We sell garden machines through dealers, and their customers with larger lawns want a wire-free RTK robotic lawn mower with a stereo camera and an edge trimmer.
Burying boundary wire and finishing the edges by hand are the complaints that it has to end.

1. Volume: 30,000 a year. Aim for a works cost of 450 euros at most, with battery and without dock.
2. Mow 4,000 m² completely every three days, in ten hours a day that include charging.
3. Run 1.15 hours per charge at a 90 W average from our stocked 20 V, 6 Ah pack (108 Wh, 110 x 70 x 48 mm, 0.9 kg).
4. Work on grass slopes up to 20 degrees.
5. Cut the open lawn at any height from 25 to 55 mm, set from the app. The edge must match it to within 10 mm, but needn't be set from the app. The main blades turn at 2,800 rpm, as in our range.
6. With one flank touching a wall, leave at most 20 mm uncut there.
7. Live outdoors and be hosed clean: IP56.
8. At most 700 x 520 x 280 mm and 14 kg, so that one person can carry it.
9. Meet IEC 60335-2-107. Blades stop within 2 s when the machine is lifted or its stop control is hit. A child's finger must not reach the edge blades from outside.
10. Fit our present dock: two sprung prongs, 78 mm apart, enter from the front with their undersides 118 mm above the ground. Each gives way upward, presses down with 5 N and carries 7 A.
11. A dealer changes battery and blades with hand tools, without taking the top off.

# The design

**What the lawn asks of wheels and blades**

I start with the area. A charge gives 1.15 h, and refilling 6 Ah at 7 A takes at least 51 minutes, so I count on four cycles in ten hours. At 0.53 m/s a 240 mm cut covers 0.53 x 0.24 x 3,600 x 1.15 = 527 m² per charge. With a fifth lost to overlap and turning, that is about 1,680 m² a day against the 1,333 needed. A 180 mm cut gives only 1,260, so I take 240.

On the slope, 12.1 kg needs 41 N for the climb and about 11 N for rolling. On a wheel of 110 mm radius that is 52 x 0.11 / 2 = 2.9 N m per side. Two 42 mm brushless planetary gearmotors give 4.5 N m rated and 9 peak at 46 rpm. Four driven wheels would climb better, but two more drives add 1.6 kg, which makes 13.7 of the 14 kg before their wheels are counted, and the cost aim can't bear them. So two wheels drive and steer at the rear, and two casters carry the nose. The battery lies between the drives and presses on the driven wheels, which I estimate carry 80 N of the 119.

Each wheel's load stands 45 mm outside its 6001 bearing. With the whole machine on one wheel, 119 x 45 = 5,400 N mm bends the 12 mm shaft to 32 MPa. Two flats turn an aluminium hexagon hub. The glass-filled polypropylene wheel centre is moulded round that hub, and a soft lugged tread is moulded over the centre.

**Reaching the wall**

One large disc moved sideways would be the cheapest edge cutter. To leave no more than 20 mm uncut, its middle must stand 97 mm off centre, and there it sweeps through the right caster. I keep the main disc central and add a small one at the right. Its blade tips run 225 mm from the middle, the outermost slot that lets grass in to them ends at 222, and the side guard ends at 236.5, so about 15 mm stays uncut. Between the two sweeps a strip of about 7 mm stands until the next lane.

The small disc turns at 5,200 rpm with 0.09 N m. Its height comes from a hand knob with five detents, 10 mm apart, on a ramp cam. A second motorised lift would be more convenient, but the cost aim decides against it. A basket with 4 mm slots closes round and under the blades, and is open only toward the main disc.

**A deck that can be hit**

The main motor drives its disc directly: 0.27 N m at 2,800 rpm is 79 W. Three blades swing on shoulder screws. Each weighs 3 g and pulls with about 0.003 x 0.103 x 293² = 27 N, which presses the M4 inserts into the glass-filled nylon disc with under 5 MPa, of some 100 that it stands.

The drive wheels can push the deck's rim against a root with about 55 N (80 N at a friction of 0.7). I first consider a vertical sliding column. Even with 120 mm of guide, about all that the height limit allows, a push at the rim loads the guide's ends with 84 and 29 N. At a friction of 0.2 that holds the deck with 23 N, more than its weight of about 15 N, so it sticks just when it should ride up. I take a parallelogram of two 80 mm links instead. Over 20 mm of lift or drop it moves the deck only 80 - √(80² - 20²) = 2.5 mm lengthways.

A worm gearmotor turns an M8 lead screw at 190 rpm, so the nut moves 4 mm/s. It is rated at 80 N, against some 15 N of deck and 4 N of bellows. The nut sets only the lowest height: the deck hangs on a pin in two long slots, and a bump lifts it off. A cross tube ties each link's bars together against a sideways push. Even so I estimate 6.4 mm of sway at 55 N, nearly all of the gap between the two blade sweeps, and a harder knock could make the blades meet and throw steel. So the shield has two buffers, 3 mm from the ends of the wall of the trimmer's basket, which they meet first. At 55 N they carry about 55 x (1 - 3 / 6.4) = 29 N. Their faces are upright, and at a friction of 0.2 they hold the deck with 6 N. With the bellows' 4 N that makes 10 of its 15 N, so it still rises and drops, but the force of the spring across the links has yet to be added to this sum. About 4 mm then stays between the sweeps. Whether a harder knock closes that has to be tested early.

**Keeping the hose out**

The tub is the base of everything. A die-cast aluminium one, even at 2 mm, weighs 1.6 times as much as 3 mm of glass-filled polypropylene, so volume, mass and cost all point to moulding. Bearing towers, battery bay and screw bosses come out of the same tool. Cover, hood and skirt are ASA for the sun, about 2.5 mm thick. Links, motor cup and caster forks are glass-filled nylon, because pins and bearings load them. Cam and lift nut slide, so they are acetal. These shapes get draft and, where walls meet, inside radii of about half the wall. The front one of the shield's two buffers is still solid and about 8 mm thick, which would sink and cool slowly, so it has to be cored from below before the tool is cut. Flat metal is stamped, pins are cold headed, and the heat sinks are sawn from extrusions.

A silicone seal runs round the tub's wall. It is 4 mm high over its ridges and closes to 3 mm under 13 screws. None of these stands along the tail's flanks, so for some 220 mm on each side only the mouldings' stiffness presses it. The deck's opening gets a rubber bellows, the battery hatch a sponge gasket, and the tub a membrane vent.

**Seeing, docking and stopping**

The satellite antenna sits high at the rear on a 128 mm ground plane. The camera pod looks 25 degrees down from about 208 mm, so its axis meets the ground 208 / tan 25° = 446 mm ahead, or 0.8 s of travel. I fit no sprung bumper: camera, wheel current and inertial sensor must notice obstacles, and a buffer behind the nose passes a blow on to the tub.

The dock's prongs slide onto two brass strips in the nose. The stop button carries two magnets over two Hall switches, and either switch clears a hardware latch that brakes the motors. Each caster drops 12 mm when the nose is lifted, and both together clear the same latch. Lifting only the tail leaves the casters loaded, so that case rests on the inertial sensor and software. The carrying handle is there, though, and a lifted flank drops only one caster: the driven wheels need lift switches too, so that any two neighbouring wheels off the ground clear the latch. The drives are screwed rigidly to the tub, so their wheels have no travel that a switch could read. How to give them some, and keep the drives sealed, is to be worked out.

The cutter's leads are clamped on the tub and on the moving cup, with about 150 mm free between the clips for lift and float. The leads to the charging strips, the trimmer and the lift sensors run along the tub's walls, and those to the display, the rain pins and the positioning board have loops for raising the cover.

**Building and servicing it**

Lift and deck go into the tub first, then drives, casters, main board and trimmer. The cover arrives as a finished unit with antenna, controls and camera. Wheels, fenders, shield and blades follow, and the battery goes in last from below. For service, eight screws open the hatch and two free the strap. The main blades' screws face the ground, and the trimmer's basket comes off by three.

**Where it stands against the brief**

1. Volume: the processes suit 30,000 a year. Cost: not costed, so the 450 euros aren't shown until pieces and assembly are priced; the moulded tub, two drives and the hand-set trimmer serve it.
2. Area: met on paper, about 1,680 m² a day against 1,333; lane overlap to be tested.
3. Run time: to be tested. 90 W for 1.15 h takes 103.5 of the pack's 108 Wh, so little is spare, and the cutter must average well below its rating.
4. Slope: torque met, 2.9 of 4.5 N m. Grip to be tested: I estimate a friction of 0.6 nose first, but 0.9 when reversing uphill. At the 0.7 assumed above, reversing up 20 degrees fails, and so does turning round from nose-down, where merely standing takes 0.9 x 41 / 52 = 0.7. At 12 degrees reversing takes only about 36 / 68 = 0.5, so on anything steeper the software mows crosswise and turns with the nose uphill. Crosswise the free casters leave all 41 N to the driven wheels, 41 / 75 = 0.55 before drive and steering, so the grip for that has to be worked out in full and tested too.
5. Height: met, 20 to 60 mm, by motor on the lawn and by hand at the edge, whose 10 mm steps match the lawn to within 5 mm. Blade speed: 2,800 rpm, met.
6. Edge: met at about 15 mm in geometry, on the right flank. How well grass enters through 4 mm slots is to be tested.
7. IP56: to be tested, first at the tail's flanks. How far the seal bends them apart has to be worked out, and screws added there if it opens.
8. Size and mass: met, 620 x 459 x 248 mm and 12.1 kg.
9. Safety standard, finger probe and stopping time: to be tested. I estimate 0.6 s for the disc. Stopping when lifted: missed for a lift by tail or flank, which only the inertial sensor and software notice until the driven wheels have lift switches.
10. Dock: spacing met, strips 78 mm apart. Contact isn't shown: their tops at 118.8 mm lift the sprung prongs by only 0.8, which tolerances in tub and casters can use up. That chain has to be worked out, and the strips raised to suit. 5 N bends a strip to at most 5 x 19 x 6 / (20 x 0.76²) = 49 MPa, which even annealed brass stands. Heating at 7 A is to be tested.
11. Service: met from below with screwdriver and hex key, ten screws for the battery, one for each blade and three for the basket.

One more weak spot stays: the shield's front is a comb, and a fixed step taken at full speed may cost it a tooth. Left open, that gap of 20 mm would let a child's fingers reach the blades, so a 3 mm bar just ahead of the teeth ties their tips and holds a tooth that breaks at its root. How the comb takes such a step, and how well the grass rises behind the bar to be cut, is to be tested.

The model that follows has no lift switches on the driven wheels yet. I release the mower only with them.

design.py (build123d, millimetres) builds the pieces and their assembly, and ends with product, the parts list, where each made piece names the folder of its shop programs. Its other words: bodies: what moves as one, the first standing still; joins: how the copies of a body hold; joints: a tree, each at 0 in the pose drawn; stops: copies that meet at the end of a range; loops: pins that close a linkage; couples: gears, screws, belts and cables; followers: pushed along until they touch; rolls: how it runs on the floor; springs: their two ends; cables: drawn only; order: each copy with the way it comes from, and how far; show: about six seconds of the product at work; along: threaded on before the wire is fixed; slings: cloth or cord fast to two bodies; bends: pressed aside as the other moves; yearly: how many are made in a year; spec: the ratings, loads, sizes and flows of such a product; drives: what moves each axis. Part 1 of 4:

FILE: design.py
"""Wire-free RTK robotic lawn mower with a stereo camera and an edge trimmer.

x points to the tail, the mower's left side is -y, and the origin lies on the ground under the middle of the rear axle.
An outline is a list of corners (x, y, radius); a level is (z, outline).
"""
import math
from functools import cache

from build123d import *


# ---- Mouldings and fasteners
WALL, TUB_WALL, POD_WALL, DRAFT, GATE_ROOM = 2.5, 3, 2.4, 1, 0.4
CORNER, TUB_CORNER, ROOT, RIB_ROOT = WALL / 2, TUB_WALL / 2, 0.7, 0.6  # inside radii between walls, and at the roots of ribs and bosses
SHUT_OFF = 3  # the lean of edges at which the mould's halves close on each other
BIG_PILOT, BIG_CLEAR, BIG_BOSS, BIG_WELL = 3.8, 5.4, 9.2, 10.6  # for ST4.8 tapping screws
SMALL_PILOT, SMALL_CLEAR, SMALL_BOSS = 2.3, 3.4, 6  # for ST2.9 tapping screws and M3
M4_CLEAR, M3_INSERT, M4_INSERT, M8_PITCH, PANEL_HOLE = 4.5, 4, 5, 1.25, 12.3
SEAT_22, SEAT_28, SEAL_SEAT = 21.92, 27.9, 21.8  # moulded seats of the 608 and 6001 bearings, which strain their bosses by 0.36%, and of the rubber-cased shaft seals
BOARD, BOARD_HOLE = 1.6, 3.2

# ---- Drive wheels: z is along the axle, outward from the tread's inner edge
AXLE_Z, WHEEL_Y, WHEEL_W = 110, 165, 48
LUG_R, TREAD_R, RIM_R, DISC_R, TREAD_SIDE = 110, 100, 95, 87.5, 4
LUGS, SPOKES, POCKET_DEPTH, BADGE_DEPTH = 18, 5, 6, 2.5
SPOKE_SLOT = [(-6, 19.5, 1), (6, 19.5, 1), (16, 30, 5), (11.5, 71.5, 2), (-11.5, 71.5, 2), (-16, 30, 5)]
SPOKE_GAP = [(0, -33.5, 3), (-31, -66, 2), (0, -74.5, 55), (31, -66, 2)]
SLOT_FLOOR = [(-5, 18.2, 3), (5, 18.2, 3), SPOKE_SLOT[2], (12.5, 63.5, 3), (-12.5, 63.5, 3), SPOKE_SLOT[-1]]
BADGE_FLOOR = [(x, y, max(r, 2)) for x, y, r in SPOKE_SLOT]
GAP_FLOOR = [(0, -33.5, 5), (-24.5, -59, 5), (0, -65.5, 48), (24.5, -59, 5)]
WHEEL_WALL, WHEEL_RAMP, WHEEL_BOSS_D, WHEEL_RIB_Z = 2.8, (65.5, 75), 28, 8
SPOKE_CORE = [(7.2, 17.6, 1), (9.2, 16.4, 1), (19.1, 30.1, 2), (13.9, 73, 1), (11.8, 72.8, 1), (16.5, 30.7, 1)]
BADGE_CORE = [(2.3, 18.6, 1), (8.3, 17.6, 1), (17.6, 30.4, 1), (12.8, 73, 1), (2.3, 73, 1)]
NUT_WELL_D, HUB_CAP_D = 30, 36
SHAFT_D, SHAFT_FLATS, HUB_SEAT, HUB_END, HUB_HEX, HUB_DIMPLE, HUB_PLAY = 12, 9, 1.5, 25.5, 21, (6, 3), 0.06

# ---- Wheel drives: z is the distance from the mower's middle
GEARMOTOR_D, GEARMOTOR_BACK, GEARMOTOR_FACE, GEARMOTOR_PCD = 42, 45, 137.5, 36
HOUSING_IN, HOUSING_FACE, HOUSING_SEAT, PORT_FACE, PORT_D, SLEEVE_D = 118, 150, 101, 89, 44, 50.4
HOUSING = [(-128, -26, 3), (-128, 37, 4), (-95, 48, 60), (-40, 55, 80), (48, 55, 40), (85, 18, 40), (85, -30, 30), (52, -56, 30), (-45, -56, 20), (-72, -26, 12)]
HOUSING_APRON = [(-125, -55, 4), (-125, -10, 4), (-20, -10, 4), (-20, -55, 4)]
HOUSING_SCREWS = [(x, y) for x in (-40, 40) for y in (-26, 26)]

# ---- Chassis tub
RIM = [(-408, 55, 20), (-385, 86, 20), (100, 86, 20), (126, 52, 20)]  # the middle of the sealed wall
SEAL_Z, SEAL_GAP, TRAY_Z, FLOOR_Z, STEP_X = 150, 3, 100, 60, -62
SEAL_H, SEAL_WEB, SEAL_RIDGE = 4, 1.2, (1.5, 0.5)  # the seal's height over its two ridges, and a ridge's width at root and tip
TRAY = [(-430, 58, 6), (-393, 92, 20), (-358, 156, 14), (-168, 156, 14), (-136, 134, 8), (-136, 114, 3), (STEP_X + 7.5, 114, 8)]
COVER_SCREWS = [(-421.5, 0, 136)] + [(x, s * 100, z) for x, z in ((-370, 156), (-290, 178), (-215, 192), (-145, 192), (-74, 170)) for s in (-1, 1)]
TAIL_SCREWS = [(141, s * 54, 153) for s in (-1, 1)]
TAIL_SEAM_Z, BUMPER_Z, BUMPER_NOTCHES = 157, 90, (-54, -18, 18, 54)
SIDE_GROMMET, SIDE_GROMMET_D, FRONT_GROMMET_Z, FRONT_GROMMET_D = (-255, 122), 20, 111.5, 8  # a plug passes the side hole, a ring terminal the front one
POWER_LEAD, TRIMMER_LEAD, DOCK_LEAD, HALL_LEAD, SENSOR_LEAD, THIN_LEAD, COAX = 4.2, 5.4, 2.4, 3.2, 2.4, 1.6, 1.2  # 3 x 0.75 mm2 in a sleeve, and in a round sheath; 1.5 mm2
LEAD_PAIR, LEAD_ABOVE = (3.9, -2), 4.8  # where two leads side by side and a third over them pass a side grommet
HARNESS_CLIPS = [(x, s * 72) for x in (-350, -280, -110) for s in (-1, 1)]
VENT = (-378, -30)
CONTACT_X, CONTACT_Y, CONTACT_Z, CONTACT_PITCH, CONTACT_T = -424.5, 39, 108, 30, 0.76
CONTACT_FOOT, CONTACT_TONGUE, CONTACT_NOSE, CONTACT_H, CONTACT_BEND = (8, 39), (19, 20), 8, 10, 2.5
TERMINAL_Y, TERMINAL = CONTACT_Y - CONTACT_PITCH / 2, (9, 2.6, 0.8)  # a ring terminal's length from its hole, its barrel's height, and its thickness

# ---- Battery bay and main board
BATTERY, BATTERY_X = (110, 70, 48), 27
BAY, BAY_ROOF, BAY_PORT = (-31, 101, 37.5), 111, (92, 0)
HATCH, HATCH_SEAL, HATCH_ENDS, HATCH_GAP = (-47, 113, 74), (-41, 110, 60), (-47, 116), 2
HATCH_SCREWS = [(x, s * 67) for x in (-38, 27, 88) for s in (-1, 1)] + [(x, 0) for x in HATCH_ENDS]
PACK_PLUG, PACK_PLUG_Z = (13, 12, 12), 64
STRAP_Y, STRAP_END, STRAP_W, STRAP_T, GASKET_W, GASKET_T = 46, 52, 24, 1.9, 5, 3
MAIN_BOARD, MAIN_AT = (144, 110), (32, 0, 136)
MAIN_HOLES, SINK_HOLES, SINK = [(x, y) for x in (-56, 0, 56) for y in (-30, 30)], [(-42, 0), (42, 0)], (96, 44, 17)
SINK_BASE, STAGE, MOTOR_PLUG, HALL_PLUG = 5, (22, 17), 14.5, 24.5  # a motor driver's place, and how far outward its plugs stand
PLUG_AT = {"BATTERY": (66, -16), "DOCK": (66.5, 20), "NTC": (66, -38), "LIFT": (-38.5, 48), "HOME": (-53, 48), "LIFT R": (-64, 48), "LIFT L": (-64, -48), "DISPLAY": (-58, 39), "RTK": (0, 48), "CAMERA": (-40, -48), "RAIN": (-53, -48)}

# ---- Hood: height, nose x, crease x and y, side x and y, radius at the crease and at the side
HOOD_ROWS = [(146, -450, -445, 104, -372, 202, 40, 50), (158, -437, -431, 104, -356, 189, 40, 50), (172, -415, -407, 104, -335, 172, 36, 46), (190, -375, -365, 104, -305, 147, 30, 40),
             (203, -337, -322, 104, -278, 125, 26, 36), (212, -300, -277, 102, -250, 109, 22, 30), (219, -260, -230, 90, -212, 94, 20, 26)]
HOOD_LIP_Z = 139
HOOD_EDGE = [(-160, -212, 0), (-172, -206, 0), (-112, -159, 7), (-146, -145.5, 14), (-246, -143, 14), (-268, -112, 12), (-268, 112, 12), (-246, 143, 20), (-229, 172, 16), (-234, 195, 10), (-256, 212, 0), (-80, 212, 0), (-80, -212, 0)]
HOOD_SCREWS = [(-402, -124), (-335, -177), (-205, -174), (-402, 124), (-335, 177), (-268, 175)]
RAIN_AT, RAIN_WINDOW, RAIN_FLOOR, RAIN_PITCH = (-246, -183), (25, 20), 147, 6
RAIN_SOCKET, RAIN_SOCKET_Z = (13, 8, 9), 132

# ---- Upper cover
BAND = [(-439, 0, 900), (-436, 100, 36), (-366, 195.5, 46), (-253, 195.5, 10), (-238, 172, 12), (-250, 132, 4), (-131, -100, 4), (-131, -153, 10), (-178, -195.5, 24), (-366, -195.5, 46), (-436, -100, 36)]
BAND_Z, COVER_BASE, LEDGE_Z, CHANNEL_Z, LEDGE_END = 131, 104, 176, 221.5, 22
# height, front x and y, corner x and y, rear x and y
SHOULDER_ROWS = [(COVER_BASE, -269, 112, -246.5, 143.2, -29, 149.5), (LEDGE_Z - 1, -267.2, 111.3, -245.3, 141.6, -31, 147.6), (189, -266.8, 111, -245, 141.2, -62, 146), (211, -266.2, 106, -262, 113, -112, 116),
                 (226, -256, 90, -253, 95, -147, 96), (228.5, -252, 86, -249, 91, -157, 91)]
# height, front x and y, x and y where the side starts, x where it ends, tail x and y
TAIL_ROWS = [(COVER_BASE, -90, 62, -64, 96.2, 128.6, 151.2, 68.4), (173, -88.5, 61, -63.2, 94.6, 128, 149.6, 68), (178, -88.2, 60.5, -63, 88.4, 132.4, 149.4, 67.5), (188, -87.8, 60.3, -62.8, 88.1, 132.2, 149.1, 67.3),
             (206, -87.2, 60, -62.5, 86.6, 120, 132, 64), (209.5, -87, 59.9, -62.4, 86.3, 34, 40, 64), (218, -86.6, 59.6, -62, 85.6, 22, 27, 64), (221, -83, 57, -60, 82, 17, 22, 62)]
TAIL_SCOOPS, TAIL_SCOOP_W, TAIL_SCOOP_Z = (-60, -21, 21, 60), 12, 198
CONSOLE, CONSOLE_Z = (-189, -47, 45.2), 237
PANEL, DISPLAY_X, DISPLAY, KEY_X, KEY_YS = (-137, -52, 39), -114, (26, 50), -86.5, (-21, 0, 21)
PANEL_T, KEY, KEY_PAD, KEY_WEB, WINDOW = 1.6, (12, 16), (20.4, 66.4), 0.5, (30, 54, 1.1)
KEY_BEAD, KEY_GROOVE = (1.2, 1.6), (2, 1.2)  # width and depth: the bead is squeezed by 0.4, and by 0.25 on a thick glue line
STOP_X, STOP, STOP_TOP, STOP_FLOOR = -162, (40, 78), 247, 227
STOP_TRAVEL, STOP_POST_Y, STOP_POST_D, STOP_COLLAR, STOP_MAGNET_Y = 5, 25, 5.8, 1.8, 14
RING_LEAD, RING_LEAD_ANGLE = 1.5, 18  # the cone by which a post enters its O-ring (ISO 3601-2)
POWER_AT, POWER_KEY, DECK_Z, SPRUE_X = (-49, -63), (36, 23), 221, STOP_X + 11
DISPLAY_BOARD_Z, DISPLAY_HOLES, DISPLAY_PLUG, POWER_PLUG = 220, [(x, y) for x in (-132, -70) for y in (-31, 31)], (-67, -6), (-67, 16)
ANTENNA_X, NECK_R, NECK_Z, CAP_R, CAP_Z, CAP_TOP = 45, 72, 229, 78.5, 223.5, 247
CAP_SCREW_R, CAP_SCREWS, PLANE_R, PLANE_T = 56, 6, 64, 0.61
COAX_AT, COAX_D, RTK_BOARD, RTK_Z, RTK_HOLES = (32, 14), 7, (84, 72), 206, [(x, y) for x in (-37, 37) for y in (-31, 31)]
RTK_PLUG, GNSS_PLUG, CELL_PLUG, CELL_AT, CELL = (-25, 27), (-35.5, -9), (15.3, 4), (-36, 65), (56, 14, 0.4)

# ---- Camera pod: z runs back from the face, y is up along the face
POD_AT, POD_TILT, POD_FLOOR, POD_SEAM, POD_LAP, POD_LIP, POD_DRAW = (-437, 0, 210), 25, -48.2, 48, 2.8, 1.1, 5
POD_HEAD = [(0, 48, -25, 21), (POD_SEAM + 5, 46.9, -28.7, 13.9), (62, 33, -27, -1)]  # z, half width, bottom, top
POD_NECK = [(0, 41, POD_FLOOR, 5), (POD_SEAM + 5, 39, POD_FLOOR, -0.5), (64, 35, POD_FLOOR, -2), (94, 31, POD_FLOOR, -44)]
POD_CHANNEL, BEZEL_RIM, BEZEL_FACE, BEZEL_BACK, COLLAR_END = (23, 2.6), 1.4, 0.8, 3.6, 7.5  # the channel down its back: half width and depth
POD_OPENING = [(-418.5, 42, 3), (-368, 40, 20), (-355, 36, 20), (-329, 32, 3)]
POD_SCREWS, POD_PORT, POD_SEAT = [(x, z) for x in (-16, 16) for z in (25, 64)], 81, POD_FLOOR - 1.3
POD_GASKET, POD_GASKET_HOLE, POD_GASKET_T = (-27, 27, 13, 92, 4), 11.4, 2
LENS_X, LENS_Y, LENS_D, LIGHT_Y, LIGHT, BEZEL_GATE = 30, -2, 16, -36, (40, 8), (0, -19)
CAMERA_POST_X, CAMERA_BOARD, CAMERA_BOARD_Y, BRACKET_Z, BRACKET_W, BRACKET_T, BRACKET_FOOT, BRACKET_END = 18.5, (70, 42), -11, 33, 56, 4.5, 6, 72
CAMERA_HOLES, CAMERA_PLUG, LIGHT_PLUG, RIBBON_PLUG = [(s * CAMERA_POST_X, LENS_Y - CAMERA_BOARD_Y) for s in (-1, 1)], (27, -16), (-28, -16), (0, 15.4)

# ---- Skirt: height, nose x, front corner x and y, side corner x and y, x of the left side's kink, the left end's x and y
SKIRT_ROWS = [(52, -471.5, -467.5, 112, -386, 222.5, -199, -125.4, 222), (71, -471.1, -467.1, 111.9, -385.8, 222.1, -198, -126.5, 221.4), (80, -470.9, -466.9, 111.8, -385.7, 221.9, -197, -127.2, 208),
              (97, -470.5, -466.5, 111.7, -385.5, 221.5, -193, -139, 202), (129, -444, -440, 104, -368, 201.5, -196, -184, 199.5)]
SKIRT_Z, SKIRT_TOP, SKIRT_SPLIT, SKIRT_CORNER, NOSE_LIP_Z, NOSE_LEDGE_Z, NOSE_W = 52, 129, -306, 1, 66, 106, 96
SKIRT_OPENING = [(-433, 85, 3), (-418, 85, 3), (-418, 105, 3), (-397, 105, 16), (-364, 162, 16), (-100, 162, 0)]
NOSE_GROOVES, LABEL, LABEL_DEPTH = (0, 33, 66, 99, 130), (-274, 67, 156, 21), 0.5
BUFFER_W, BUFFER_GAP = 26, 0.4
# height, outer y, x of the rear end
GUARD_ROWS = [(SKIRT_Z, 236.5, -116), (70, 236, -117), (80, 227, -118), (97, 222, -119), (120, 208, -124), (SKIRT_TOP, 202, -131)]
GUARD_INNER, GUARD_TIP = 151, -84

# ---- Fenders
FENDER = [(12, 168, 5), (11, 218.5, 8), (-85, 218.5, 14), (-99, 188, 8), (-77, 136, 8), (-14, 155, 30)]
FENDER_R, FENDER_LIP, FENDER_SCREWS, FOOT = 137.5, 6.5, [(-19, 106), (9, 106)], (-29, 19, 97, 155)
FENDER_LAND = [(WHEEL_Y - 4, 209), (188, 197.5, 8), (220, 213)]  # y and z along the front lip's lower edge
FENDER_STAY, STAY_PAD = (-20.3, 136), 6  # a third screw between the foot's ribs
BRUSH_X, BRUSH_Z, BRUSH_SCREWS = -22, 232, [(-32, 180), (-32, 204)]
TUFT_D, TUFT_L, TUFT_PITCH, TUFT_LEAN = 1.4, 20, 3, 14  # two rows of tufts trail forward, and reach down between the lugs

# ---- Casters
CASTER_X, CASTER_Y, CASTER_R, CASTER_W, TRAIL, CASTER_GAP = -320, 135, 39, 33, 22, 5.5
SWIVEL_X, TOWER_TOP, SPINDLE_D, CASTER_DROP, CASTER_HUB = CASTER_X - TRAIL, 128, 7.9, 12, 13
SPINDLE_LOW, SPINDLE_TOP, SPINDLE_GROOVE = 81, TOWER_TOP + CASTER_DROP + 3, (7, TOWER_TOP + CASTER_DROP, 0.95)
LIFT_SENSOR_X, LIFT_SENSOR_Z, SENSOR_HOLES, SHELL_BORE, SHELL_BORE_END = SWIVEL_X + 23, SPINDLE_TOP + 5, (0, 9), 7.7, 27.6
AXLE_D, AXLE_END_D, AXLE_HALF = 7.95, 7.8, 27.5

# ---- Cutting deck, drawn at the middle of its travel
CUT_Z, CUT_TRAVEL, DECK_FLOAT, DECK_X, BLADE_R, DISC_EDGE = 40, 20, 24, -190, 94.5, 103  # a bump may lift the deck to DECK_FLOAT from any setting
SHIELD_R, SHIELD_LOW, SHIELD_FLAT, SHIELD_SLOT, SHIELD_PITCH = 125.5, CUT_Z - 4, 121.5, 7, 13
SHIELD_TOP, FLOAT_STOP_Y = ((40, 70), (SHIELD_R - 1.3, 59)), 86
SHIELD_WALL, TOOTH_H, TOOTH_ROOT = 3, 15, 3.8  # the shield's roof; height of the comb's teeth, and their thickness at the root
COMB_BAR, BASKET_GAP, SHIELD_BUFFERS = 3, 3, ((-33, -16), (40, 46))  # the bar that ties the teeth; the buffers' distance from the trimmer's basket, and where they start and end along x
BLADE, BLADE_HOLE, BLADE_TAIL, BLADE_BEVEL = (36, 18, 0.76), 7, 11, 20
DISC_Z, DISC_SEAT, HUB_D, HUB_FLANGE, HUB_BOSS_D, HUB_H, HUB_PILOT, HUB_PCD, SET_SCREW_Z = CUT_Z + 1.3, 50.7, 34, 6, 19, 16, 12, 25, 11.5
HUB_BORE, HUB_PILOT_H, HUB_CHAMFER = 8, 2, 0.5
CUP_Z, CUP_TOP, CUP_R, CUTTER_D, CUTTER_H, CUTTER_PCD = SHIELD_TOP[0][1], 185, 33, 57, 55, 40
CUTTER_GLAND, CUP_NOTCH, CUP_GATE = (24.4, 26.5, 1.15), (8, 173), (0, 16)  # the O-ring's groove in the cup's floor; the leads' way out of its mouth; the scar that the shield clears
LINK, LINK_W, EYE_D, PIN_D, CHEEK_Y, CHEEK = 80, 22.8, 13, 5.9, 23, 3.6
LINK_DEPTH, LINK_TUBE, LINK_BORE, LINK_WEB = (10, 23), 20, 12.6, 40  # a link's bars at the eyes and in the middle, its cross tube, and its web's length
PIN_SEAT, PIN_EYE = PIN_D - 0.05, PIN_D + 0.2  # the pins are tight in the cheeks, and the links turn on them
CUP_PIVOT_X, LOWER_Z, UPPER_Z, SEAT_Z = DECK_X - 48, 136, 178, 116
SEAT_X, PIN_GRIP = CUP_PIVOT_X - LINK, 2 * (CHEEK_Y + CHEEK) + 0.2
PIN_GROOVE = (5, PIN_GRIP, 0.75)
SEAT_SCREWS = [(SEAT_X + x, y) for x in (-16, 16) for y in (-37, 37)]
OPENING_R, RING_R, RING_EDGE, RING_T, RING_Z, RING_STUD = 58, 66, 72, 1.52, TRAY_Z - 1.6, 5.4
FLANGE_T, BEAD_R, BEAD_H, BEAD_W = 1, 61.5, 2.2, (1.2, 0.4)  # the bellows' flange, and its sealing bead: height with the flange, width at root and tip
LIFT_PIN, FORK, NUT_PARTING, LUG_LOW = (-23, 8), (6.5, 2.9), 9.5, 123  # the fifth pin (x, z on the nut); the reach and thickness of the nut's fork
ROD_SEAT, ROD_BOSS_Z = 4.97, 124
LIFT_X, ROD_X, NUT_Z, NUT_H, LIFT_EARS, HOME_Y = -125, -103, 160, 12, [(-102, -14), (-102, 24), (-125, -23)], 14
P_CLIP_W, P_CLIP_T, P_CLIP_REACH = 8, 1, 9  # the clips of the cutter's leads: width, thickness, and from the screw to the leads' middle
TUB_CLIP, TUB_CLIP_TURN, CUP_CLIP, CUP_CLIP_TURN, CUP_BOSS_H = (-138, -48, 120), 145, (-15, -37), 45, 12  # their bosses, and the way that the leads run there
CUTTER_LOOP = [("frame", -166, -44, 122), ("frame", -205, -49, 124), ("deck", -226, -62, 161), ("deck", -214, -55, 180)]  # 150 of lead hang free between the two clips

# ---- Edge trimmer
TRIM_AT, TRIM_R, TRIM_BORE, TRIM_BASE, TRIM_TOP, TRIM_BLADE_R, KNOB_R, KNOB_ANGLE = (-180, 176), 36.5, 65.8, 77, 166, 23, 32, 90
TRIM_SCREWS, GUARD_SCREWS = [(-46, -26), (-6, -50), (30, -46)], [(-42, 18), (42, 18)]
CARRIER_Z, CARRIER_TOP, CARRIER_R, CARRIER_PCD = 54, 142, 30.5, 54
SLOT_ANGLE, SLOT_TOP, KEY_RIB_Y, TRIM_LEAD_Z = 180, 128, 7.9, 66
KNOB_Z, KNOB_ROOF, KNOB_TURN, SETTINGS, DETENT_R, DETENT_BALL, DIMPLE, JOURNAL_D = TRIM_TOP + 0.5, 11.8, 150, 5, 22, 4, 0.8, 18  # five cutting heights, 10 mm apart
CAM_Z, CAM_R, CAM_STEM_D, DOG_GAP, FINGER_Z, FINGER_W = 108, 22, 24, 4, 134, 5
BASKET_R, BASKET_WALL, BASKET_LOW, BASKET_TOP, BASKET_OPEN, BASKET_SLOT = 56, 3.2, CUT_Z - 7.5, CUT_Z + 7.5, -44, 4  # ISO 13857: behind slots of 4, a gap of 2 keeps a child's finger off the blades
BASKET_SCREWS = [(50, 35), (-50, 35), (-50, -35)]


# ======== Sketches and bodies that the pieces share

def outline(corners, inset=0.0):
    """A closed wire through corners (x, y, radius), its sides moved in by inset."""
    points = [Vector(c[0], c[1]) for c in corners]
    ahead = lambda row: zip(row, row[1:] + row[:1])
    hand = math.copysign(1, sum(a.cross(b).Z for a, b in ahead(points)))
    ways = [(b - a).normalized() for a, b in ahead(points)]
    inward = [Vector(-w.Y, w.X) * hand for w in ways]
    points = [p + (inward[k - 1] + inward[k]) * (inset / (1 + inward[k - 1].dot(inward[k]))) for k, p in enumerate(points)]
    sides, ends, edges = [(b - a).length for a, b in ahead(points)], [], []
    for k, (p, corner) in enumerate(zip(points, corners)):
        reach = 0
        if len(corner) > 2 and corner[2]:
            radius = max(corner[2] - inset * math.copysign(1, ways[k - 1].cross(ways[k]).Z * hand), 0.4)
            reach = min(radius * math.tan(math.radians(ways[k - 1].get_angle(ways[k])) / 2), 0.48 * sides[k - 1], 0.48 * sides[k])
        ends.append((p - ways[k - 1] * reach, p + ways[k] * reach))
    for k, ((a, b), (c, _)) in enumerate(ahead(ends)):
        if (b - a).length:
            edges.append(Edge.make_tangent_arc(a, ways[k - 1], b))
        edges.append(Edge.make_line(b, c))
    return Wire(edges)


def both(half):
    """A whole outline from its half at +y."""
    return [*half, *[(x, -y, *r) for x, y, *r in reversed(half) if y]]


def span(x0, x1, y0, y1, r=0):
    return [(x0, y0, r), (x1, y0, r), (x1, y1, r), (x0, y1, r)]


def plate(length, width, r=0, x=0, y=0):
    return span(x - length / 2, x + length / 2, y - width / 2, y + width / 2, r)


def kept_round(corners, inset):
    """An outline whose corners stay round when it is inset."""
    return [(x, y, max(r, 2.4 * inset)) for x, y, r in corners]


def sketch(corners, z=0, inset=0, on=Plane.XY):
    return on.offset(z) * Face(outline(corners, inset))


def section(corners):
    """Half of a round piece, as corners (radius, z)."""
    return sketch(corners, on=Plane.XZ)


def stack(levels, inset=0.0, drop=0.0, smooth=False):
    """A loft through levels (z, corners) or (z, corners, inset); with inset and drop it is the room inside a shell."""
    return Solid.make_loft([Pos(0, 0, z - drop) * outline(corners, inset + sum(more)) for z, corners, *more in levels], not smooth)


def eased(rows, *heights, reach=1):
    """The rows of a loft, with a narrow facet in place of the kink at each of the given heights."""
    toward = lambda row, other: tuple(a + (b - a) * reach / abs(other[0] - row[0]) for a, b in zip(row, other))
    return [new for k, row in enumerate(rows) for new in ([toward(row, rows[k - 1]), toward(row, rows[k + 1])] if row[0] in heights else [row])]


def lean(height, draft=DRAFT):
    return abs(height) * math.tan(math.radians(draft))


def prism(corners, z0, z1, draft=DRAFT, inset=0.0):
    """The outline at z0, narrowing by the draft toward z1."""
    if not draft:
        return Solid.extrude(sketch(corners, z0, inset), (0, 0, z1 - z0))
    return stack([(z0, corners), (z1, corners, lean(z1 - z0, draft))], inset)


def peg(x, y, z0, z1, d, draft=0.0):
    """A round boss or core pin of diameter d at z0, widening by the draft toward z1."""
    base = Plane((x, y, z0), (1, 0, 0), (0, 0, z1 - z0))
    return Solid.make_cone(d / 2, d / 2 + math.copysign(lean(z1 - z0, draft), draft), abs(z1 - z0), base) if draft else Solid.make_cylinder(d / 2, abs(z1 - z0), base)


def pilot(x, y, mouth, end, d):
    """A cored hole with half a degree of draft, d across halfway down."""
    return peg(x, y, mouth, end, d + lean(end - mouth, 0.55), -0.55)


def boss(x, y, tip, root):
    """A boss for an ST4.8 screw, cored down to the wall that it stands on."""
    return less(peg(x, y, tip, root, BIG_BOSS, 0.5), peg(x, y, tip, root, BIG_PILOT + 0.2, -0.55))


def rod(start, end, d, draft=0.0):
    return Plane(start, z_dir=Vector(end) - Vector(start)) * peg(0, 0, 0, (Vector(end) - Vector(start)).length, d, draft)


def rib(a, b, tip_z, root_z, thick=1.6):
    """A rib from a to b, thick at its tip, with half a degree of draft."""
    run = Vector(*b) - Vector(*a)
    return Plane((*a, 0), run, (0, 0, 1)) * prism(span(0, run.length, -thick / 2, thick / 2), tip_z, root_z, -0.55)


def turned(corners):
    return Solid.revolve(section(corners), 360, Axis.Z)


def across(corners, y0, y1):
    """A side profile (x, z) drawn through from y0 to y1."""
    return Solid.extrude(sketch(corners, -y0, on=Plane.XZ), (0, y1 - y0, 0))


def along(corners, x0, x1):
    """A front profile (y, z) drawn through from x0 to x1."""
    return Solid.extrude(sketch(corners, x0, on=Plane.YZ), (x1 - x0, 0, 0))


def block(x0, x1, y0, y1, z0, z1):
    return Solid.make_box(x1 - x0, y1 - y0, z1 - z0, Plane((x0, y0, z0)))


def circle(radius, count, start=0, x=0, y=0):
    return [(x + radius * math.cos(a := math.radians(start + k * 360 / count)), y + radius * math.sin(a)) for k in range(count)]


def joined(first, *others):
    return whole(first.fuse(*others))


def less(first, *others):
    return whole(first.cut(*others))


def common(first, other):
    return whole(first.intersect(other))


def whole(shapes):
    solids = [s for shape in (shapes if isinstance(shapes, list) else [shapes]) for s in shape.solids()]
    return solids[0] if len(solids) == 1 else Compound(solids)


def blended(body, radius, only=lambda at: True, room=False):
    """Rounds a body's sharp inside corners, or the edges of a room that leave such corners when it is cut out; only picks among them by their middles."""
    sides = {}
    for face in body.faces():
        for edge in face.edges():
            sides.setdefault(edge, []).append((face.normal_at(edge @ 0.5), edge % 0.5))
    sharp = lambda first, second: first[0].get_angle(second[0]) > 35 and (first[0].cross(second[0]).dot(first[1]) > 0) == room
    return body.fillet(radius, [edge for edge, pair in sides.items() if len(pair) == 2 and sharp(*pair) and only(edge @ 0.5)])


def side(s, y=0):
    """The frame of a wheel and its drive: z points out of the left (-1) or right (1) side, y points up."""
    return Plane((0, s * y, AXLE_Z), (-s, 0, 0), (0, s, 0))


CUT, REPLACE = Mode.SUBTRACT, Mode.REPLACE
POD = Plane(POD_AT, (0, 1, 0), (math.cos(math.radians(POD_TILT)), 0, math.sin(math.radians(POD_TILT))))


# ======== Hood, upper cover, skirt, guard and fenders

def hood_levels():
    return [(z, both([(nose, 0, 1500), (cx, cy, r1), (sx, sy, r2), (-100, sy, 0)])) for z, nose, cx, cy, sx, sy, r1, r2 in HOOD_ROWS]


@cache
def hood_form(inset=0.0, drop=0.0):
    levels = hood_levels()
    return joined(stack(levels, inset, drop, smooth=True), stack([(HOOD_LIP_Z - bool(drop), levels[0][1], -0.4), (levels[0][0] - drop, levels[0][1])], inset))


def make_hood():
    window = plate(*RAIN_WINDOW, 7, *RAIN_AT)
    with BuildPart() as hood:
        add(hood_form())
        collar = less(prism(window, 140, 190, -1, -1.8), hood_form(2.4, 5.5))
        add(less(hood_form(2.2, 2.3), collar), mode=CUT)
        add([common(boss(x, y, BAND_Z + WALL, 200), joined(hood_form(0.8, 0.8), block(-500, 0, -190, 190, BAND_Z, HOOD_LIP_Z + 1))) for x, y in HOOD_SCREWS])
        extrude(sketch(HOOD_EDGE, 130), 100, dir=(0, 0, 1), mode=CUT)
        extrude(sketch(both(POD_OPENING), 150), 80, dir=(0, 0, 1), mode=CUT)
        add(prism(window, 140, 190, -1), mode=CUT)
    return hood.part


def shoulder_form(inset):
    rows = eased(SHOULDER_ROWS, SHOULDER_ROWS[2][0]) if inset > 1 else SHOULDER_ROWS
    return stack([(z, both([(fx, fy, 10), (cx, cy, 14), (rx, ry, 6)])) for z, fx, fy, cx, cy, rx, ry in rows], inset, inset)


def tail_outline(row):
    _, fx, fy, sx, sy, ex, tx, ty = row
    return both([(fx, fy, 8), (sx, sy, 8), (ex, sy, 4), (tx, ty, 4)])


def cover_bodies(inset=0.0):
    """The bodies that make up the upper cover's outside, or with inset what lies so far under it."""
    levels, base, bottom = hood_levels(), COVER_BASE - inset, 0 if inset else CORNER
    under_hood = inset * 0.9 + 4, inset * 0.9 + 6.5
    dome = joined(stack(levels, *under_hood, smooth=True), stack([(COVER_BASE, levels[0][1], -1), levels[0]], *under_hood))
    if not inset:  # a cove runs round the shoulders, and ends just inside them
        dome = blended(common(joined(dome, shoulder_form(0.02)), block(-500, -120, -250, 250, 0, CHANNEL_Z - 5)), CORNER)
    front = common(dome, prism(kept_round(BAND, inset), base, 230, 1.2, inset - 0.6))
    well_r, well_z = BIG_WELL / 2 + inset, BAND_Z + WALL - inset
    wells = [Pos(x, y) * turned([(0, well_z), (well_r, well_z, 0 if inset else RIB_ROOT), (well_r + lean(200 - well_z), 200), (0, 200)]) for x, y in HOOD_SCREWS]
    rain_cup = prism(plate(RAIN_WINDOW[0] - 1, RAIN_WINDOW[1] - 2, 6, *RAIN_AT), RAIN_FLOOR - inset, 190, -1, -inset * 1.5)
    pod_seat = common(prism(kept_round(both(POD_OPENING), inset), 150, 230, 0.6, inset + 0.5), POD * block(-60, 60, -120, POD_SEAT - inset, -60, 160))
    channel = along([(-58 - inset / 2, CHANNEL_Z - inset, bottom), (58 + inset / 2, CHANNEL_Z - inset, bottom), (66 + inset, 232), (-66 - inset, 232)], -280, -100)
    scallop = peg(*TRIM_AT, base - 12, 215, 2 * (TRIM_R + 0.8 + inset), 1.2)
    tail = stack([(row[0], tail_outline(row)) for row in eased(TAIL_ROWS, *[TAIL_ROWS[k][0] for k in ((1, 3, 6) if inset else (2,))])], inset, inset)
    scoop = [(-1, 0, TAIL_SCOOP_Z, bottom), (1, 0, TAIL_SCOOP_Z, bottom), (1, 4, 213, 0), (-1, 4, 213, 0)]
    scoops = [along([(y + s * (TAIL_SCOOP_W / 2 + out + 0.8 * inset), z - inset, r) for s, out, z, r in scoop], ANTENNA_X + 20 - inset, 160) for y in TAIL_SCOOPS]
    ledge = prism(span(-50, LEDGE_END + 1.5, -148.5, 148.5, 10), base, LEDGE_Z - inset, 1.2, inset)
    console = prism(span(CONSOLE[0] - 0.8, CONSOLE[1] + 0.8, -CONSOLE[2] - 0.8, CONSOLE[2] + 0.8, 12), 190, CONSOLE_Z - inset, 1.2, inset)
    stop_well = prism(plate(STOP[0] + 1.4, STOP[1] + 1.4, 14.7, STOP_X), STOP_FLOOR - inset, 240, -1, -inset * 0.7)
    stop_well = stop_well if inset else blended(stop_well, ROOT, lambda at: at.Z < STOP_FLOOR + 1, room=True)
    neck = peg(ANTENNA_X, 0, NECK_Z - inset, 192, 2 * (NECK_R - inset) - 0.8, 1.5)
    return [less(front, *wells, rain_cup), pod_seat, less(shoulder_form(inset), channel, scallop), less(tail, *scoops), ledge, console, neck], stop_well


@cache
def cover_form(inset=0.0):
    bodies, stop_well = cover_bodies(inset)
    return less(joined(*bodies), stop_well)


def seal_rib(thinner=0.0):
    tip = SEAL_Z + SEAL_GAP + 10 * thinner
    return less(prism(both(RIM), tip, 232, -0.55, thinner - 1.1), prism(both(RIM), tip, 232, 0.55, 1.1 - thinner))


def cover_room():
    """The room under the cover, rounded where two walls meet. Coves run along the sealing rib's root, and end just inside the rib."""
    (front, pod_seat, shoulders, tail, *flat_topped), stop_well = cover_bodies(WALL)
    rim, inside, facet = outline(both(RIM)), SHOULDER_ROWS[0][1] + 20, [row[0] - WALL for row in SHOULDER_ROWS[-2:]]
    rounded = lambda body, z, radius=CORNER: blended(body, radius, lambda at: at.Z > z, room=True)
    ledge, console, neck = (rounded(body, body.bounding_box().max.Z - 1) for body in flat_topped)
    tail = blended(rounded(tail, DECK_Z - WALL - 0.5), CORNER, lambda at: at.X > ANTENNA_X + 20 and abs(at.Y) < NECK_R and at.Z > TAIL_SCOOP_Z - 3, room=True)

    def coved(body, rib, where=lambda at: True):
        return blended(less(body, rib), RIB_ROOT, lambda at: at.Z > SEAL_Z + SEAL_GAP + 1 and where(at) and rim.distance_to((at.X, at.Y, 0)) < WALL, room=True)

    rooms = [coved(rounded(front, BAND_Z, ROOT), common(seal_rib(0.04), block(-500, inside, -100, 100, 0, 300)), lambda at: at.X < inside - 1),
             coved(rounded(pod_seat, SEAL_Z + 1), seal_rib(0.02)),
             coved(joined(rounded(shoulders, CHANNEL_Z - 5), console), seal_rib(0.02), lambda at: not facet[0] < at.Z < facet[1] - 0.1),
             coved(tail, seal_rib(0.04), lambda at: STEP_X < at.X < RIM[2][0] - 5 or abs(at.Y) < TAIL_SCOOPS[-1] + 4),
             coved(ledge, seal_rib(0.03), lambda at: at.Z > LEDGE_Z - WALL - 0.1 and abs(at.Y) > RIM[1][1])]
    return less(joined(*rooms, neck), stop_well)


def under_cover():
    """What lies under the cover's lower edge: it runs over the skirt and round the wheel drives, and the apron in the nose has a mouth for the dock's prongs."""
    rear_edge = [(-129.5, 148.5), (-95, 159.5), (-40, 166.5), (LEDGE_END + 5.5, 166.5), (LEDGE_END + 6.1, TAIL_SEAM_Z), (200, TAIL_SEAM_Z), (200, 60), (-480, 60)]
    apron = [(111, 60), (111, BAND_Z), (NOSE_W + 2, BAND_Z), (NOSE_W - 8, NOSE_LEDGE_Z + 2), (64, NOSE_LEDGE_Z + 2), (61, 133)]
    flanks = across([(-480, BAND_Z), (-184, BAND_Z), (-143, 107), (-131.7, 107), *rear_edge], -240, -110), across([(-480, BAND_Z), (-130.5, BAND_Z), *rear_edge], 110, 240)
    step = prism(span(-200, 100, -110, 110), TAIL_SEAM_Z, LEDGE_Z, -SHUT_OFF)
    return [*[less(flank, step) for flank in flanks], block(-300, 200, -110, 110, 60, TAIL_SEAM_Z), along(apron + [(-y, z) for y, z in reversed(apron)], -480, -400)]


def stop_drain():
    """The hole by which the stop button's well drains forward."""
    return rod((STOP_X - STOP[0] / 2 + 1, 0, STOP_FLOOR + 1.7), (-520, 0, STOP_FLOOR + 1.7), 3)


def through_pod_seat(x, z, d):
    at = POD.from_local_coords((x, (POD_FLOOR + POD_SEAT - WALL) / 2, z))
    return peg(at.X, at.Y, at.Z - 6, at.Z + 6, d)


def round_keys(inside, outside, z0, z1, draft=0):
    """A frame round the three keys, between two distances inward from the key pad's edge."""
    return less(prism(plate(*KEY_PAD, 3), z0, z1, draft, outside), prism(plate(*KEY_PAD, 3), z0, z1, -draft, inside))

def make_upper_cover():
    (stay_x, stay_y), stay_z = FENDER_STAY, LEDGE_Z - 9.5
    # the roots of pod seat, console, tail and neck
    roots = lambda at: abs(at.Y) < NECK_R + 1 if at.Z > TAIL_ROWS[4][0] + 0.5 else abs(at.Y) < FOOT[2] and at.X < ANTENNA_X
    with BuildPart() as cover:
        add(blended(cover_form(), CORNER, roots))
        add(joined(cover_room(), *under_cover()), mode=CUT)
        add(blended(cover.part, CORNER, lambda at: at.Z > SHOULDER_ROWS[2][0] - 4 and math.dist((at.X, at.Y), TRIM_AT) < TRIM_R + 4 * WALL), mode=REPLACE)
        # sealing rib and screw bosses
        bosses = [boss(x, y, z, 232) for x, y, z in COVER_SCREWS + TAIL_SCREWS]
        ties = [rib((x, y * 0.965), (x, math.copysign(RIM[1][1], y)), max(z + 2, 160), 232) for x, y, z in COVER_SCREWS if y]
        ties += [rib((x + 3.5, y), (x + 9, y), 160, 200) for x, y, z in TAIL_SCREWS]
        for s in (-1, 1):
            bosses += [peg(x, s * y, LEDGE_Z - 16, LEDGE_Z, BIG_BOSS, 0.5) for x, y in FENDER_SCREWS] + [peg(stay_x, s * stay_y, stay_z, LEDGE_Z, BIG_BOSS, 0.5)]
            ties += [rib((x, s * RIM[1][1]), (x, s * end), z, 200) for x, y in FENDER_SCREWS for end, z in ((y, LEDGE_Z - 15), (150, stay_z + 0.4))]
        ties += [rib((CONSOLE[0] - 1, 0), (STOP_X - STOP[0] / 2, 0), STOP_FLOOR - 1.6, 240, 6)]  # the drain runs through this one
        bosses += [peg(x, y, DISPLAY_BOARD_Z + BOARD, 240, SMALL_BOSS, 0.5) for x, y in DISPLAY_HOLES]
        bosses += [peg(ANTENNA_X + x, y, RTK_Z + BOARD, 232, SMALL_BOSS, 0.5) for x, y in RTK_HOLES]
        bosses += [peg(RAIN_AT[0] + s * RAIN_PITCH / 2, RAIN_AT[1], RAIN_FLOOR - 6, RAIN_FLOOR, 5.4, 1) for s in (-1, 1)]
        add(common(joined(seal_rib(), *bosses), cover_form(WALL / 2)))
        free = [(x, s * y) for x, y, *_ in [*COVER_SCREWS, *FENDER_SCREWS, FENDER_STAY] for s in (-1, 1)] + [*DISPLAY_HOLES] + [(ANTENNA_X + x, y) for x, y in RTK_HOLES]
        add(blended(cover.part, 0.3 * WALL, lambda at: any(BIG_CLEAR / 2 < math.dist((at.X, at.Y), centre) < BIG_WELL / 2 for centre in free)), mode=REPLACE)
        add([common(joined(*ties), cover_form(WALL / 2)), peg(SPRUE_X, 0, CONSOLE_Z, STOP_FLOOR - 1, 4, 1)])  # the sprue's stub lies under the stop button
        # glands of the stop button's posts, the ring that centres the antenna's seal, and the pads that set the squeeze of the pod's gasket
        add([peg(STOP_X, s * STOP_POST_Y, STOP_FLOOR + STOP_COLLAR, STOP_FLOOR - 1, 11.2, 1) for s in (-1, 1)])
        add(Pos(ANTENNA_X, 0) * turned(span(PLANE_R + 0.3, PLANE_R + 1.9, NECK_Z - 1, NECK_Z + 1.1)))
        add(Pos(KEY_X, 0) * round_keys(2.7, -1.7, CONSOLE_Z - 2, CONSOLE_Z - 4, 3))  # it backs the key pad's groove
        add([common(through_pod_seat(x, z, 9), POD * block(-60, 60, POD_SEAT - 1, POD_FLOOR, 0, 100)) for x, z in POD_SCREWS])
        holes = [pilot(x, s * y, LEDGE_Z + 1, end, BIG_PILOT) for x, y, end in [(*at, LEDGE_Z - 14) for at in FENDER_SCREWS] + [(*FENDER_STAY, stay_z - 1)] for s in (-1, 1)]
        holes += [pilot(x, y, DISPLAY_BOARD_Z, CONSOLE_Z - 3, SMALL_PILOT) for x, y in DISPLAY_HOLES] + [pilot(ANTENNA_X + x, y, RTK_Z, RTK_Z + 14, SMALL_PILOT) for x, y in RTK_HOLES]
        # console: seat of the panel, display window, keys, posts of the stop button, power switch
        holes += [prism(span(PANEL[0], PANEL[1], -PANEL[2], PANEL[2], 8), CONSOLE_Z - 1, CONSOLE_Z + 1, 0, -0.2), prism(plate(DISPLAY[0] + 1, DISPLAY[1] + 1, 1, DISPLAY_X), CONSOLE_Z - 4, CONSOLE_Z, 0)]
        holes += [prism(plate(*KEY, 3, KEY_X, y), CONSOLE_Z - 4, CONSOLE_Z, 0, -1.3) for y in KEY_YS] + [peg(*POWER_AT, DECK_Z - 4, DECK_Z + 1, PANEL_HOLE), stop_drain()]
        holes += [Pos(KEY_X, 0) * round_keys((KEY_BEAD[0] + KEY_GROOVE[0]) / 2, (KEY_BEAD[0] - KEY_GROOVE[0]) / 2, CONSOLE_Z - 1 - KEY_GROOVE[1], CONSOLE_Z)]
        holes += [less(prism(plate(*POWER_KEY, 8, *POWER_AT), DECK_Z - 0.6, DECK_Z + 1, 0, -1.5), prism(plate(*POWER_KEY, 8, *POWER_AT), DECK_Z - 1, DECK_Z + 2, 0))]
        holes += [peg(STOP_X, s * STOP_POST_Y, z, STOP_FLOOR + 3, STOP_POST_D + room) for s in (-1, 1) for z, room in ((STOP_FLOOR - 4, 0.4), (STOP_FLOOR, 2.4))]
        # holes for antenna, hood, rain pins and camera pod
        holes += [peg(x, y, NECK_Z - 4, NECK_Z + 1, SMALL_CLEAR) for x, y in circle(CAP_SCREW_R, CAP_SCREWS, 0, ANTENNA_X)] + [peg(ANTENNA_X + COAX_AT[0], COAX_AT[1], NECK_Z - 4, NECK_Z + 1, COAX_D)]
        holes += [peg(x, y, BAND_Z - 1, BAND_Z + 4, BIG_CLEAR) for x, y in HOOD_SCREWS] + [peg(RAIN_AT[0] + s * RAIN_PITCH / 2, RAIN_AT[1], RAIN_FLOOR - 7, RAIN_FLOOR + 1, 2.45) for s in (-1, 1)]
        holes += [through_pod_seat(x, z, 5.8) for x, z in POD_SCREWS] + [through_pod_seat(0, POD_PORT, 10)]
        add(holes, mode=CUT)
    return cover.part


@cache
def skirt_form(inset=0.0):
    levels = [(z, [(nose, 0, 1500), (fx, fy, 45), (sx, sy, 58), (-250, sy, 0), (-250, -140, 0), (end_x, -140, 0), (end_x, -end_y, 9), (kink, -sy, 30), (sx, -sy, 58), (fx, -fy, 45)])
              for z, nose, fx, fy, sx, sy, kink, end_x, end_y in SKIRT_ROWS]
    ledge = stack([(z, span(-480, -380 + lean(z - NOSE_LEDGE_Z, SHUT_OFF), -y - inset, y + inset)) for z, y in ((NOSE_LEDGE_Z - inset, NOSE_W - 6), (135, NOSE_W + 5))])
    return less(stack(levels, inset, inset * 0.6) if not inset else common(stack(levels, inset, inset * 0.6), block(-500, 0, -250, 250, 40, SKIRT_TOP - inset)), ledge)


def under_nose():
    return along([(-158, 45), (-150, NOSE_LIP_Z), (150, NOSE_LIP_Z), (158, 45)], -520, -400)


def behind_skirt(top):
    """The room behind the skirt's short end, where the side guard takes over."""
    return prism(span(SKIRT_SPLIT, 0, -150, 300), SKIRT_Z - 1, top, SHUT_OFF)


def screw_pads(places):
    """Raised, cored pads by which the hood's screws draw skirt and guard up to the cover."""
    add([peg(x, y, BAND_Z, SKIRT_TOP - 1, BIG_WELL + 3, 3) for x, y in places])
    add([Pos(x, y) * turned([(0, SKIRT_TOP - 4), (BIG_WELL / 2, SKIRT_TOP - 4), (BIG_WELL / 2 - 0.2, BAND_Z - WALL), (BIG_CLEAR / 2, BAND_Z - WALL), (BIG_CLEAR / 2, BAND_Z), (0, BAND_Z)]) for x, y in places], mode=CUT)


def make_skirt():
    x, z, length, height = LABEL
    wall = Plane((x, -SKIRT_ROWS[0][5] + 0.4 * (z - SKIRT_Z) / 19, z), (1, 0, 0), (0, -19, 0.4))
    with BuildPart() as skirt:
        add(skirt_form())
        ribs = [rib((x, -206), (x, -225), 62, SKIRT_TOP) for x in (-345, -290, -235)] + [rib((-345, 206), (-345, 225), 62, SKIRT_TOP)]
        ribs += [rib((-450, y), (-475, y), 72, SKIRT_TOP) for y in (-82, -50, -17, 17, 50, 82)]
        add(less(skirt_form(WALL + 0.2), *ribs), mode=CUT)
        add([prism(both(SKIRT_OPENING), 140, 40, -DRAFT), behind_skirt(140), under_nose()], mode=CUT)
        add(blended(skirt.part, SKIRT_CORNER, lambda at: at.X < SKIRT_ROWS[-1][7]), mode=REPLACE)
        grooves = Compound([block(-480, -415, s * y - 1, s * y + 1, 60, 130) for y in NOSE_GROOVES for s in ((-1, 1) if y else (1,))])
        add(less(common(grooves, less(block(-490, -400, -140, 140, 55, 130), block(-462, -390, -NOSE_W + 3, NOSE_W - 3, NOSE_LEDGE_Z - 4, 140), block(-449, -390, -NOSE_W - 6, NOSE_W + 6, NOSE_LEDGE_Z, 140))), skirt_form(0.8)), mode=CUT)
        # a frame round four pairs of fields for the warning signs
        add(wall * less(prism(plate(length, height + 1, 4), -LABEL_DEPTH, 1, 0), prism(plate(length, height + 1, 4), -1, 2, 0, 0.8)), mode=CUT)
        add([wall * prism(plate(length / 8 - 2.5, height - 3, 2, (k - 1.5) * (length - 1) / 4 + s * (length / 16 - 0.8)), -LABEL_DEPTH, 1, 0) for k in range(4) for s in (-1, 1)], mode=CUT)
        # a buffer under the nose's ledge hands a blow on to the edge of the tub's tray
        back = TRAY[0][0] - BUFFER_GAP
        add(prism(span(back - 4, back, -BUFFER_W, BUFFER_W, 1), NOSE_LEDGE_Z, NOSE_LEDGE_Z - WALL - 0.2, 0))
        add(prism(span(back - WALL, back, -BUFFER_W, BUFFER_W, 1), NOSE_LEDGE_Z - 1, TRAY_Z - 3, 0.55))
        screw_pads(HOOD_SCREWS[:-1])
    return skirt.part


@cache
def guard_form(inset=0.0):
    front, back = SKIRT_SPLIT + 3, lambda z: lean(z - SKIRT_Z, SHUT_OFF)
    body = stack([(z, span(front + back(z), end, GUARD_INNER - 16 + back(z), y, 7)) for z, y, end in GUARD_ROWS], inset, inset * 0.6)
    if inset:
        body = common(body, block(-400, 0, 0, 300, 40, SKIRT_TOP - inset))
    tip = stack([(SKIRT_Z, span(-150, GUARD_TIP, 218, 236.2, 6)), (62, span(-150, GUARD_TIP - 3, 218.3, 235.9, 6)), (70, span(-150, -102, 218.5, 235.6, 6)), (79, span(-150, -112, 218.7, 227, 3))], inset, inset)
    return joined(body, tip)


def make_side_guard():
    x, y = TRIM_AT
    with BuildPart() as guard:
        add(guard_form())
        bosses = [peg(x + u, y + v, TRAY_Z + 2 * TUB_WALL, SKIRT_TOP, BIG_BOSS, 0.5) for u, v in GUARD_SCREWS]
        add(less(guard_form(WALL + 0.2), *bosses), mode=CUT)
        add([prism(span(-320, -60, 120, GUARD_INNER + 2), 140, 40, -DRAFT), prism(span(-320, -240, 120, 163), 140, 40, -DRAFT), prism(span(-320, -290, 120, 200), SKIRT_TOP - 2 * WALL, 40, -DRAFT)], mode=CUT)
        extrude(sketch(span(x - TRIM_R - 1, x + TRIM_R + 1, 60, y + TRIM_R + 1, TRIM_R + 0.9), 95), 40, dir=(0, 0, 1), mode=CUT)
        add(blended(guard.part, SKIRT_CORNER, lambda at: SKIRT_SPLIT + 20 < at.X < x and at.Y > y + GUARD_SCREWS[0][1] + BIG_BOSS / 2 + 1), mode=REPLACE)
        add([pilot(x + u, y + v, TRAY_Z + 5, SKIRT_TOP - 3, BIG_PILOT) for u, v in GUARD_SCREWS], mode=CUT)
        screw_pads(HOOD_SCREWS[-1:])
    return guard.part


def round_axle(radius):
    return side(1) * Rot(0, 0, -90) * peg(0, 0, 100, 240, 2 * radius)


@cache
def fender_form(inset=0.0):
    return common(prism(FENDER, LEDGE_Z - bool(inset), 250, 3, inset - 1.4 - lean(bool(inset), 3)), round_axle(FENDER_R - inset))


def under_fender():
    """The room for the wheel under the fender's lip. The inner wall stays, and its rear edge leans."""
    return less(round_axle(FENDER_R - FENDER_LIP), across([(-120, LEDGE_Z), (-12, LEDGE_Z), (-12 + lean(250 - LEDGE_Z, SHUT_OFF), 250), (-120, 250)], 90, WHEEL_Y - 4))


def fender_lands():
    """They square off the lower edges of the front lip and of the inner wall, which would else run out in feathers."""
    return [along([(WHEEL_Y - 6, LEDGE_Z), *FENDER_LAND, (FENDER_LAND[-1][0], LEDGE_Z)], -110, -80), across([(-32, LEDGE_Z - 1), (-32, LEDGE_Z), (-46, LEDGE_Z + 8), (-60, LEDGE_Z + 10), (-60, LEDGE_Z - 1)], 138, FOOT[3])]


@cache
def make_right_fender():
    x0, x1, y0, y1 = FOOT
    with BuildPart() as fender:
        add(fender_form())
        bosses = [peg(x, y, BRUSH_Z, 250, SMALL_BOSS, 0.5) for x, y in BRUSH_SCREWS]
        add(less(fender_form(WALL), *bosses), mode=CUT)
        add(less(under_fender(), *bosses), mode=CUT)
        add([shoulder_form(-0.4), *fender_lands()], mode=CUT)
        ribs = [rib((FENDER_STAY[0] + s * 6.4, 118), (FENDER_STAY[0] + s * 6.4, y1), LEDGE_Z + 14, LEDGE_Z + 1, 2) for s in (-1, 1)] + [peg(*FENDER_STAY, LEDGE_Z + STAY_PAD, LEDGE_Z + 1, 11.6, 1)]
        add(less(joined(prism(span(x0, x1, y0, y1, 5), LEDGE_Z, LEDGE_Z + TUB_WALL, 3), *ribs), fender_form(WALL / 2)))
        add([pilot(x, y, LEDGE_Z + STAY_PAD, LEDGE_Z - 1, BIG_CLEAR) for x, y in FENDER_SCREWS + [FENDER_STAY]] + [pilot(x, y, BRUSH_Z - 1, BRUSH_Z + 8, SMALL_PILOT) for x, y in BRUSH_SCREWS], mode=CUT)
    return fender.part


def make_left_fender():
    with BuildPart() as fender:
        add(mirror(make_right_fender(), Plane.XZ, mode=Mode.PRIVATE))
    return fender.part


# ======== Camera pod, antenna and controls

@cache
def pod_form(inset=0.0):
    def lofted(rows, r):
        levels = [(z - inset * (0.4 if k else 1) - inset * 0.8 * (k == len(rows) - 1), span(-w, w, low, high + inset * (k == len(rows) - 1), r)) for k, (z, w, low, high) in enumerate(rows)]
        return stack(levels, inset)
    (z0, *_, y0), (z1, *_, y1), (w, depth) = *POD_NECK[-2:], POD_CHANNEL
    floor = lambda z: y0 + (y1 - y0) * (z - z0) / (z1 - z0) - depth - 1.7 * inset
    channel = stack([(z, span(-w - inset - out, w + inset + out, floor(z), 30)) for z, out in ((z0 - 8, 0), (z1 + 1, 1.5))])
    return joined(lofted(POD_HEAD, 6), less(lofted(POD_NECK, 3), channel))


def pod_holes():
    """Four screw holes and the cable's port in the floor, square to the mould's draw."""
    way = Vector(0, 1, 0).rotate(Axis.X, POD_DRAW)
    return [rod(at - way * 25, at + way * 1.7, d) for x, z, d in [(*at, M4_CLEAR + 0.2) for at in POD_SCREWS] + [(0, POD_PORT, 9)] for at in [Vector(x, POD_FLOOR + POD_WALL / 2, z)]]


def pod_slice(z0, z1, low=-60):
    return block(-60, 60, low, 30, z0, z1)


def make_camera_trim():
    with BuildPart() as trim:
        add(pod_form())
        add([pod_form(POD_WALL), *pod_holes()], mode=CUT)
        split(bisect_by=Plane.XY.offset(POD_SEAM + POD_LAP), keep=Keep.BOTTOM)
        add(less(pod_slice(POD_SEAM, POD_SEAM + 4), pod_form(POD_LIP + 0.05)), mode=CUT)  # the tongue that enters the housing
        add(less(pod_slice(POD_SEAM - 0.5, POD_SEAM, POD_FLOOR + 1.5), pod_form(0.5)), mode=CUT)  # the seam's groove ends above the gasket
        add(common(pod_slice(-1, BEZEL_BACK), pod_form(BEZEL_RIM)), mode=CUT)  # the bezel's rebate
    return trim.part


def make_camera_housing():
    foot = POD_FLOOR + POD_WALL + BRACKET_FOOT
    with BuildPart() as housing:
        add(pod_form())
        # two notched ribs take the end of the bracket's foot, and hold the lenses against their rings
        notched = along([(foot + 1, BRACKET_END - 5), (10, BRACKET_END - 5), (10, 100), (-60, 100), (-60, BRACKET_END), (foot + 0.1, BRACKET_END)], -40, 40)
        ribs = [common(rib((s * (BRACKET_W / 2 - 8), -55), (s * (BRACKET_W / 2 - 8), 5), BRACKET_END - 5, 96, 1.2), notched) for s in (-1, 1)]
        add([less(pod_form(POD_WALL), *ribs), *pod_holes()], mode=CUT)
        split(bisect_by=Plane.XY.offset(POD_SEAM), keep=Keep.TOP)
        add(common(pod_slice(POD_SEAM - 1, POD_SEAM + POD_LAP), pod_form(POD_LIP)), mode=CUT)  # the rebate for the trim's tongue
    return housing.part


def make_pod_gasket():
    with BuildPart() as gasket:
        extrude(sketch(span(*POD_GASKET)), POD_GASKET_T, dir=(0, 0, 1))
        with Locations([*POD_SCREWS, (0, POD_PORT)]):
            Hole(POD_GASKET_HOLE / 2)
    return gasket.part


def make_camera_bezel():
    r, seat = LENS_D / 2, BEZEL_BACK - 1
    with BuildPart() as bezel:
        add(common(pod_slice(BEZEL_FACE, BEZEL_BACK), pod_form(BEZEL_RIM + 0.12)))
        for s in (-1, 1):
            add(peg(s * LENS_X, LENS_Y, BEZEL_BACK, COLLAR_END, LENS_D + 3.8, -2))  # a collar holds the sealing ring and centres the lens
            add(Pos(s * LENS_X, LENS_Y) * turned([(0, 0), (r + 2.5, 0), (r - 1, seat - 0.2), (r - 1, seat), (r + 0.1, seat), (r + 0.15, COLLAR_END - 0.6), (r + 0.7, COLLAR_END), (0, COLLAR_END)]), mode=CUT)
        add(peg(*BEZEL_GATE, BEZEL_BACK, COLLAR_END, 3.4, -1))  # the sprue is cut off level with the collars
        extrude(sketch(plate(LIGHT[0] + 0.2, LIGHT[1] + 0.2, 3.6, 0, LIGHT_Y)), 5, dir=(0, 0, 1), mode=CUT)
    return bezel.part


def bracket_profile():
    """The cooling bracket's section (y, z): a foot on the pod's floor, and a finned upright."""
    low, back = POD_FLOOR + POD_WALL, BRACKET_Z + BRACKET_T
    foot = low + BRACKET_FOOT
    fins = [c for y in (-30, -21, -12, 6) for c in ((y - 1, back, 0.5), (y - 1, back + 13, 0.5), (y + 1, back + 13, 0.5), (y + 1, back, 0.5))]
    return [(low, 18, 0.5), (low, BRACKET_END, 0.5), (foot, BRACKET_END, 0.5), (foot, back, 1), *fins, (10, back, 0.5), (10, BRACKET_Z, 0.5), (foot, BRACKET_Z, 1), (foot, 18, 0.5)]


def make_cooling_bracket():
    with BuildPart() as bracket:
        extrude(sketch(bracket_profile(), on=Plane.YZ), BRACKET_W / 2, both=True)
        add([rod((x, POD_FLOOR, z), (x, POD_FLOOR + 9, z), 4) for x, z in POD_SCREWS] + [peg(s * CAMERA_POST_X, LENS_Y, BRACKET_Z - 1, BRACKET_Z + 6, 3) for s in (-1, 1)], mode=CUT)
    return bracket.part
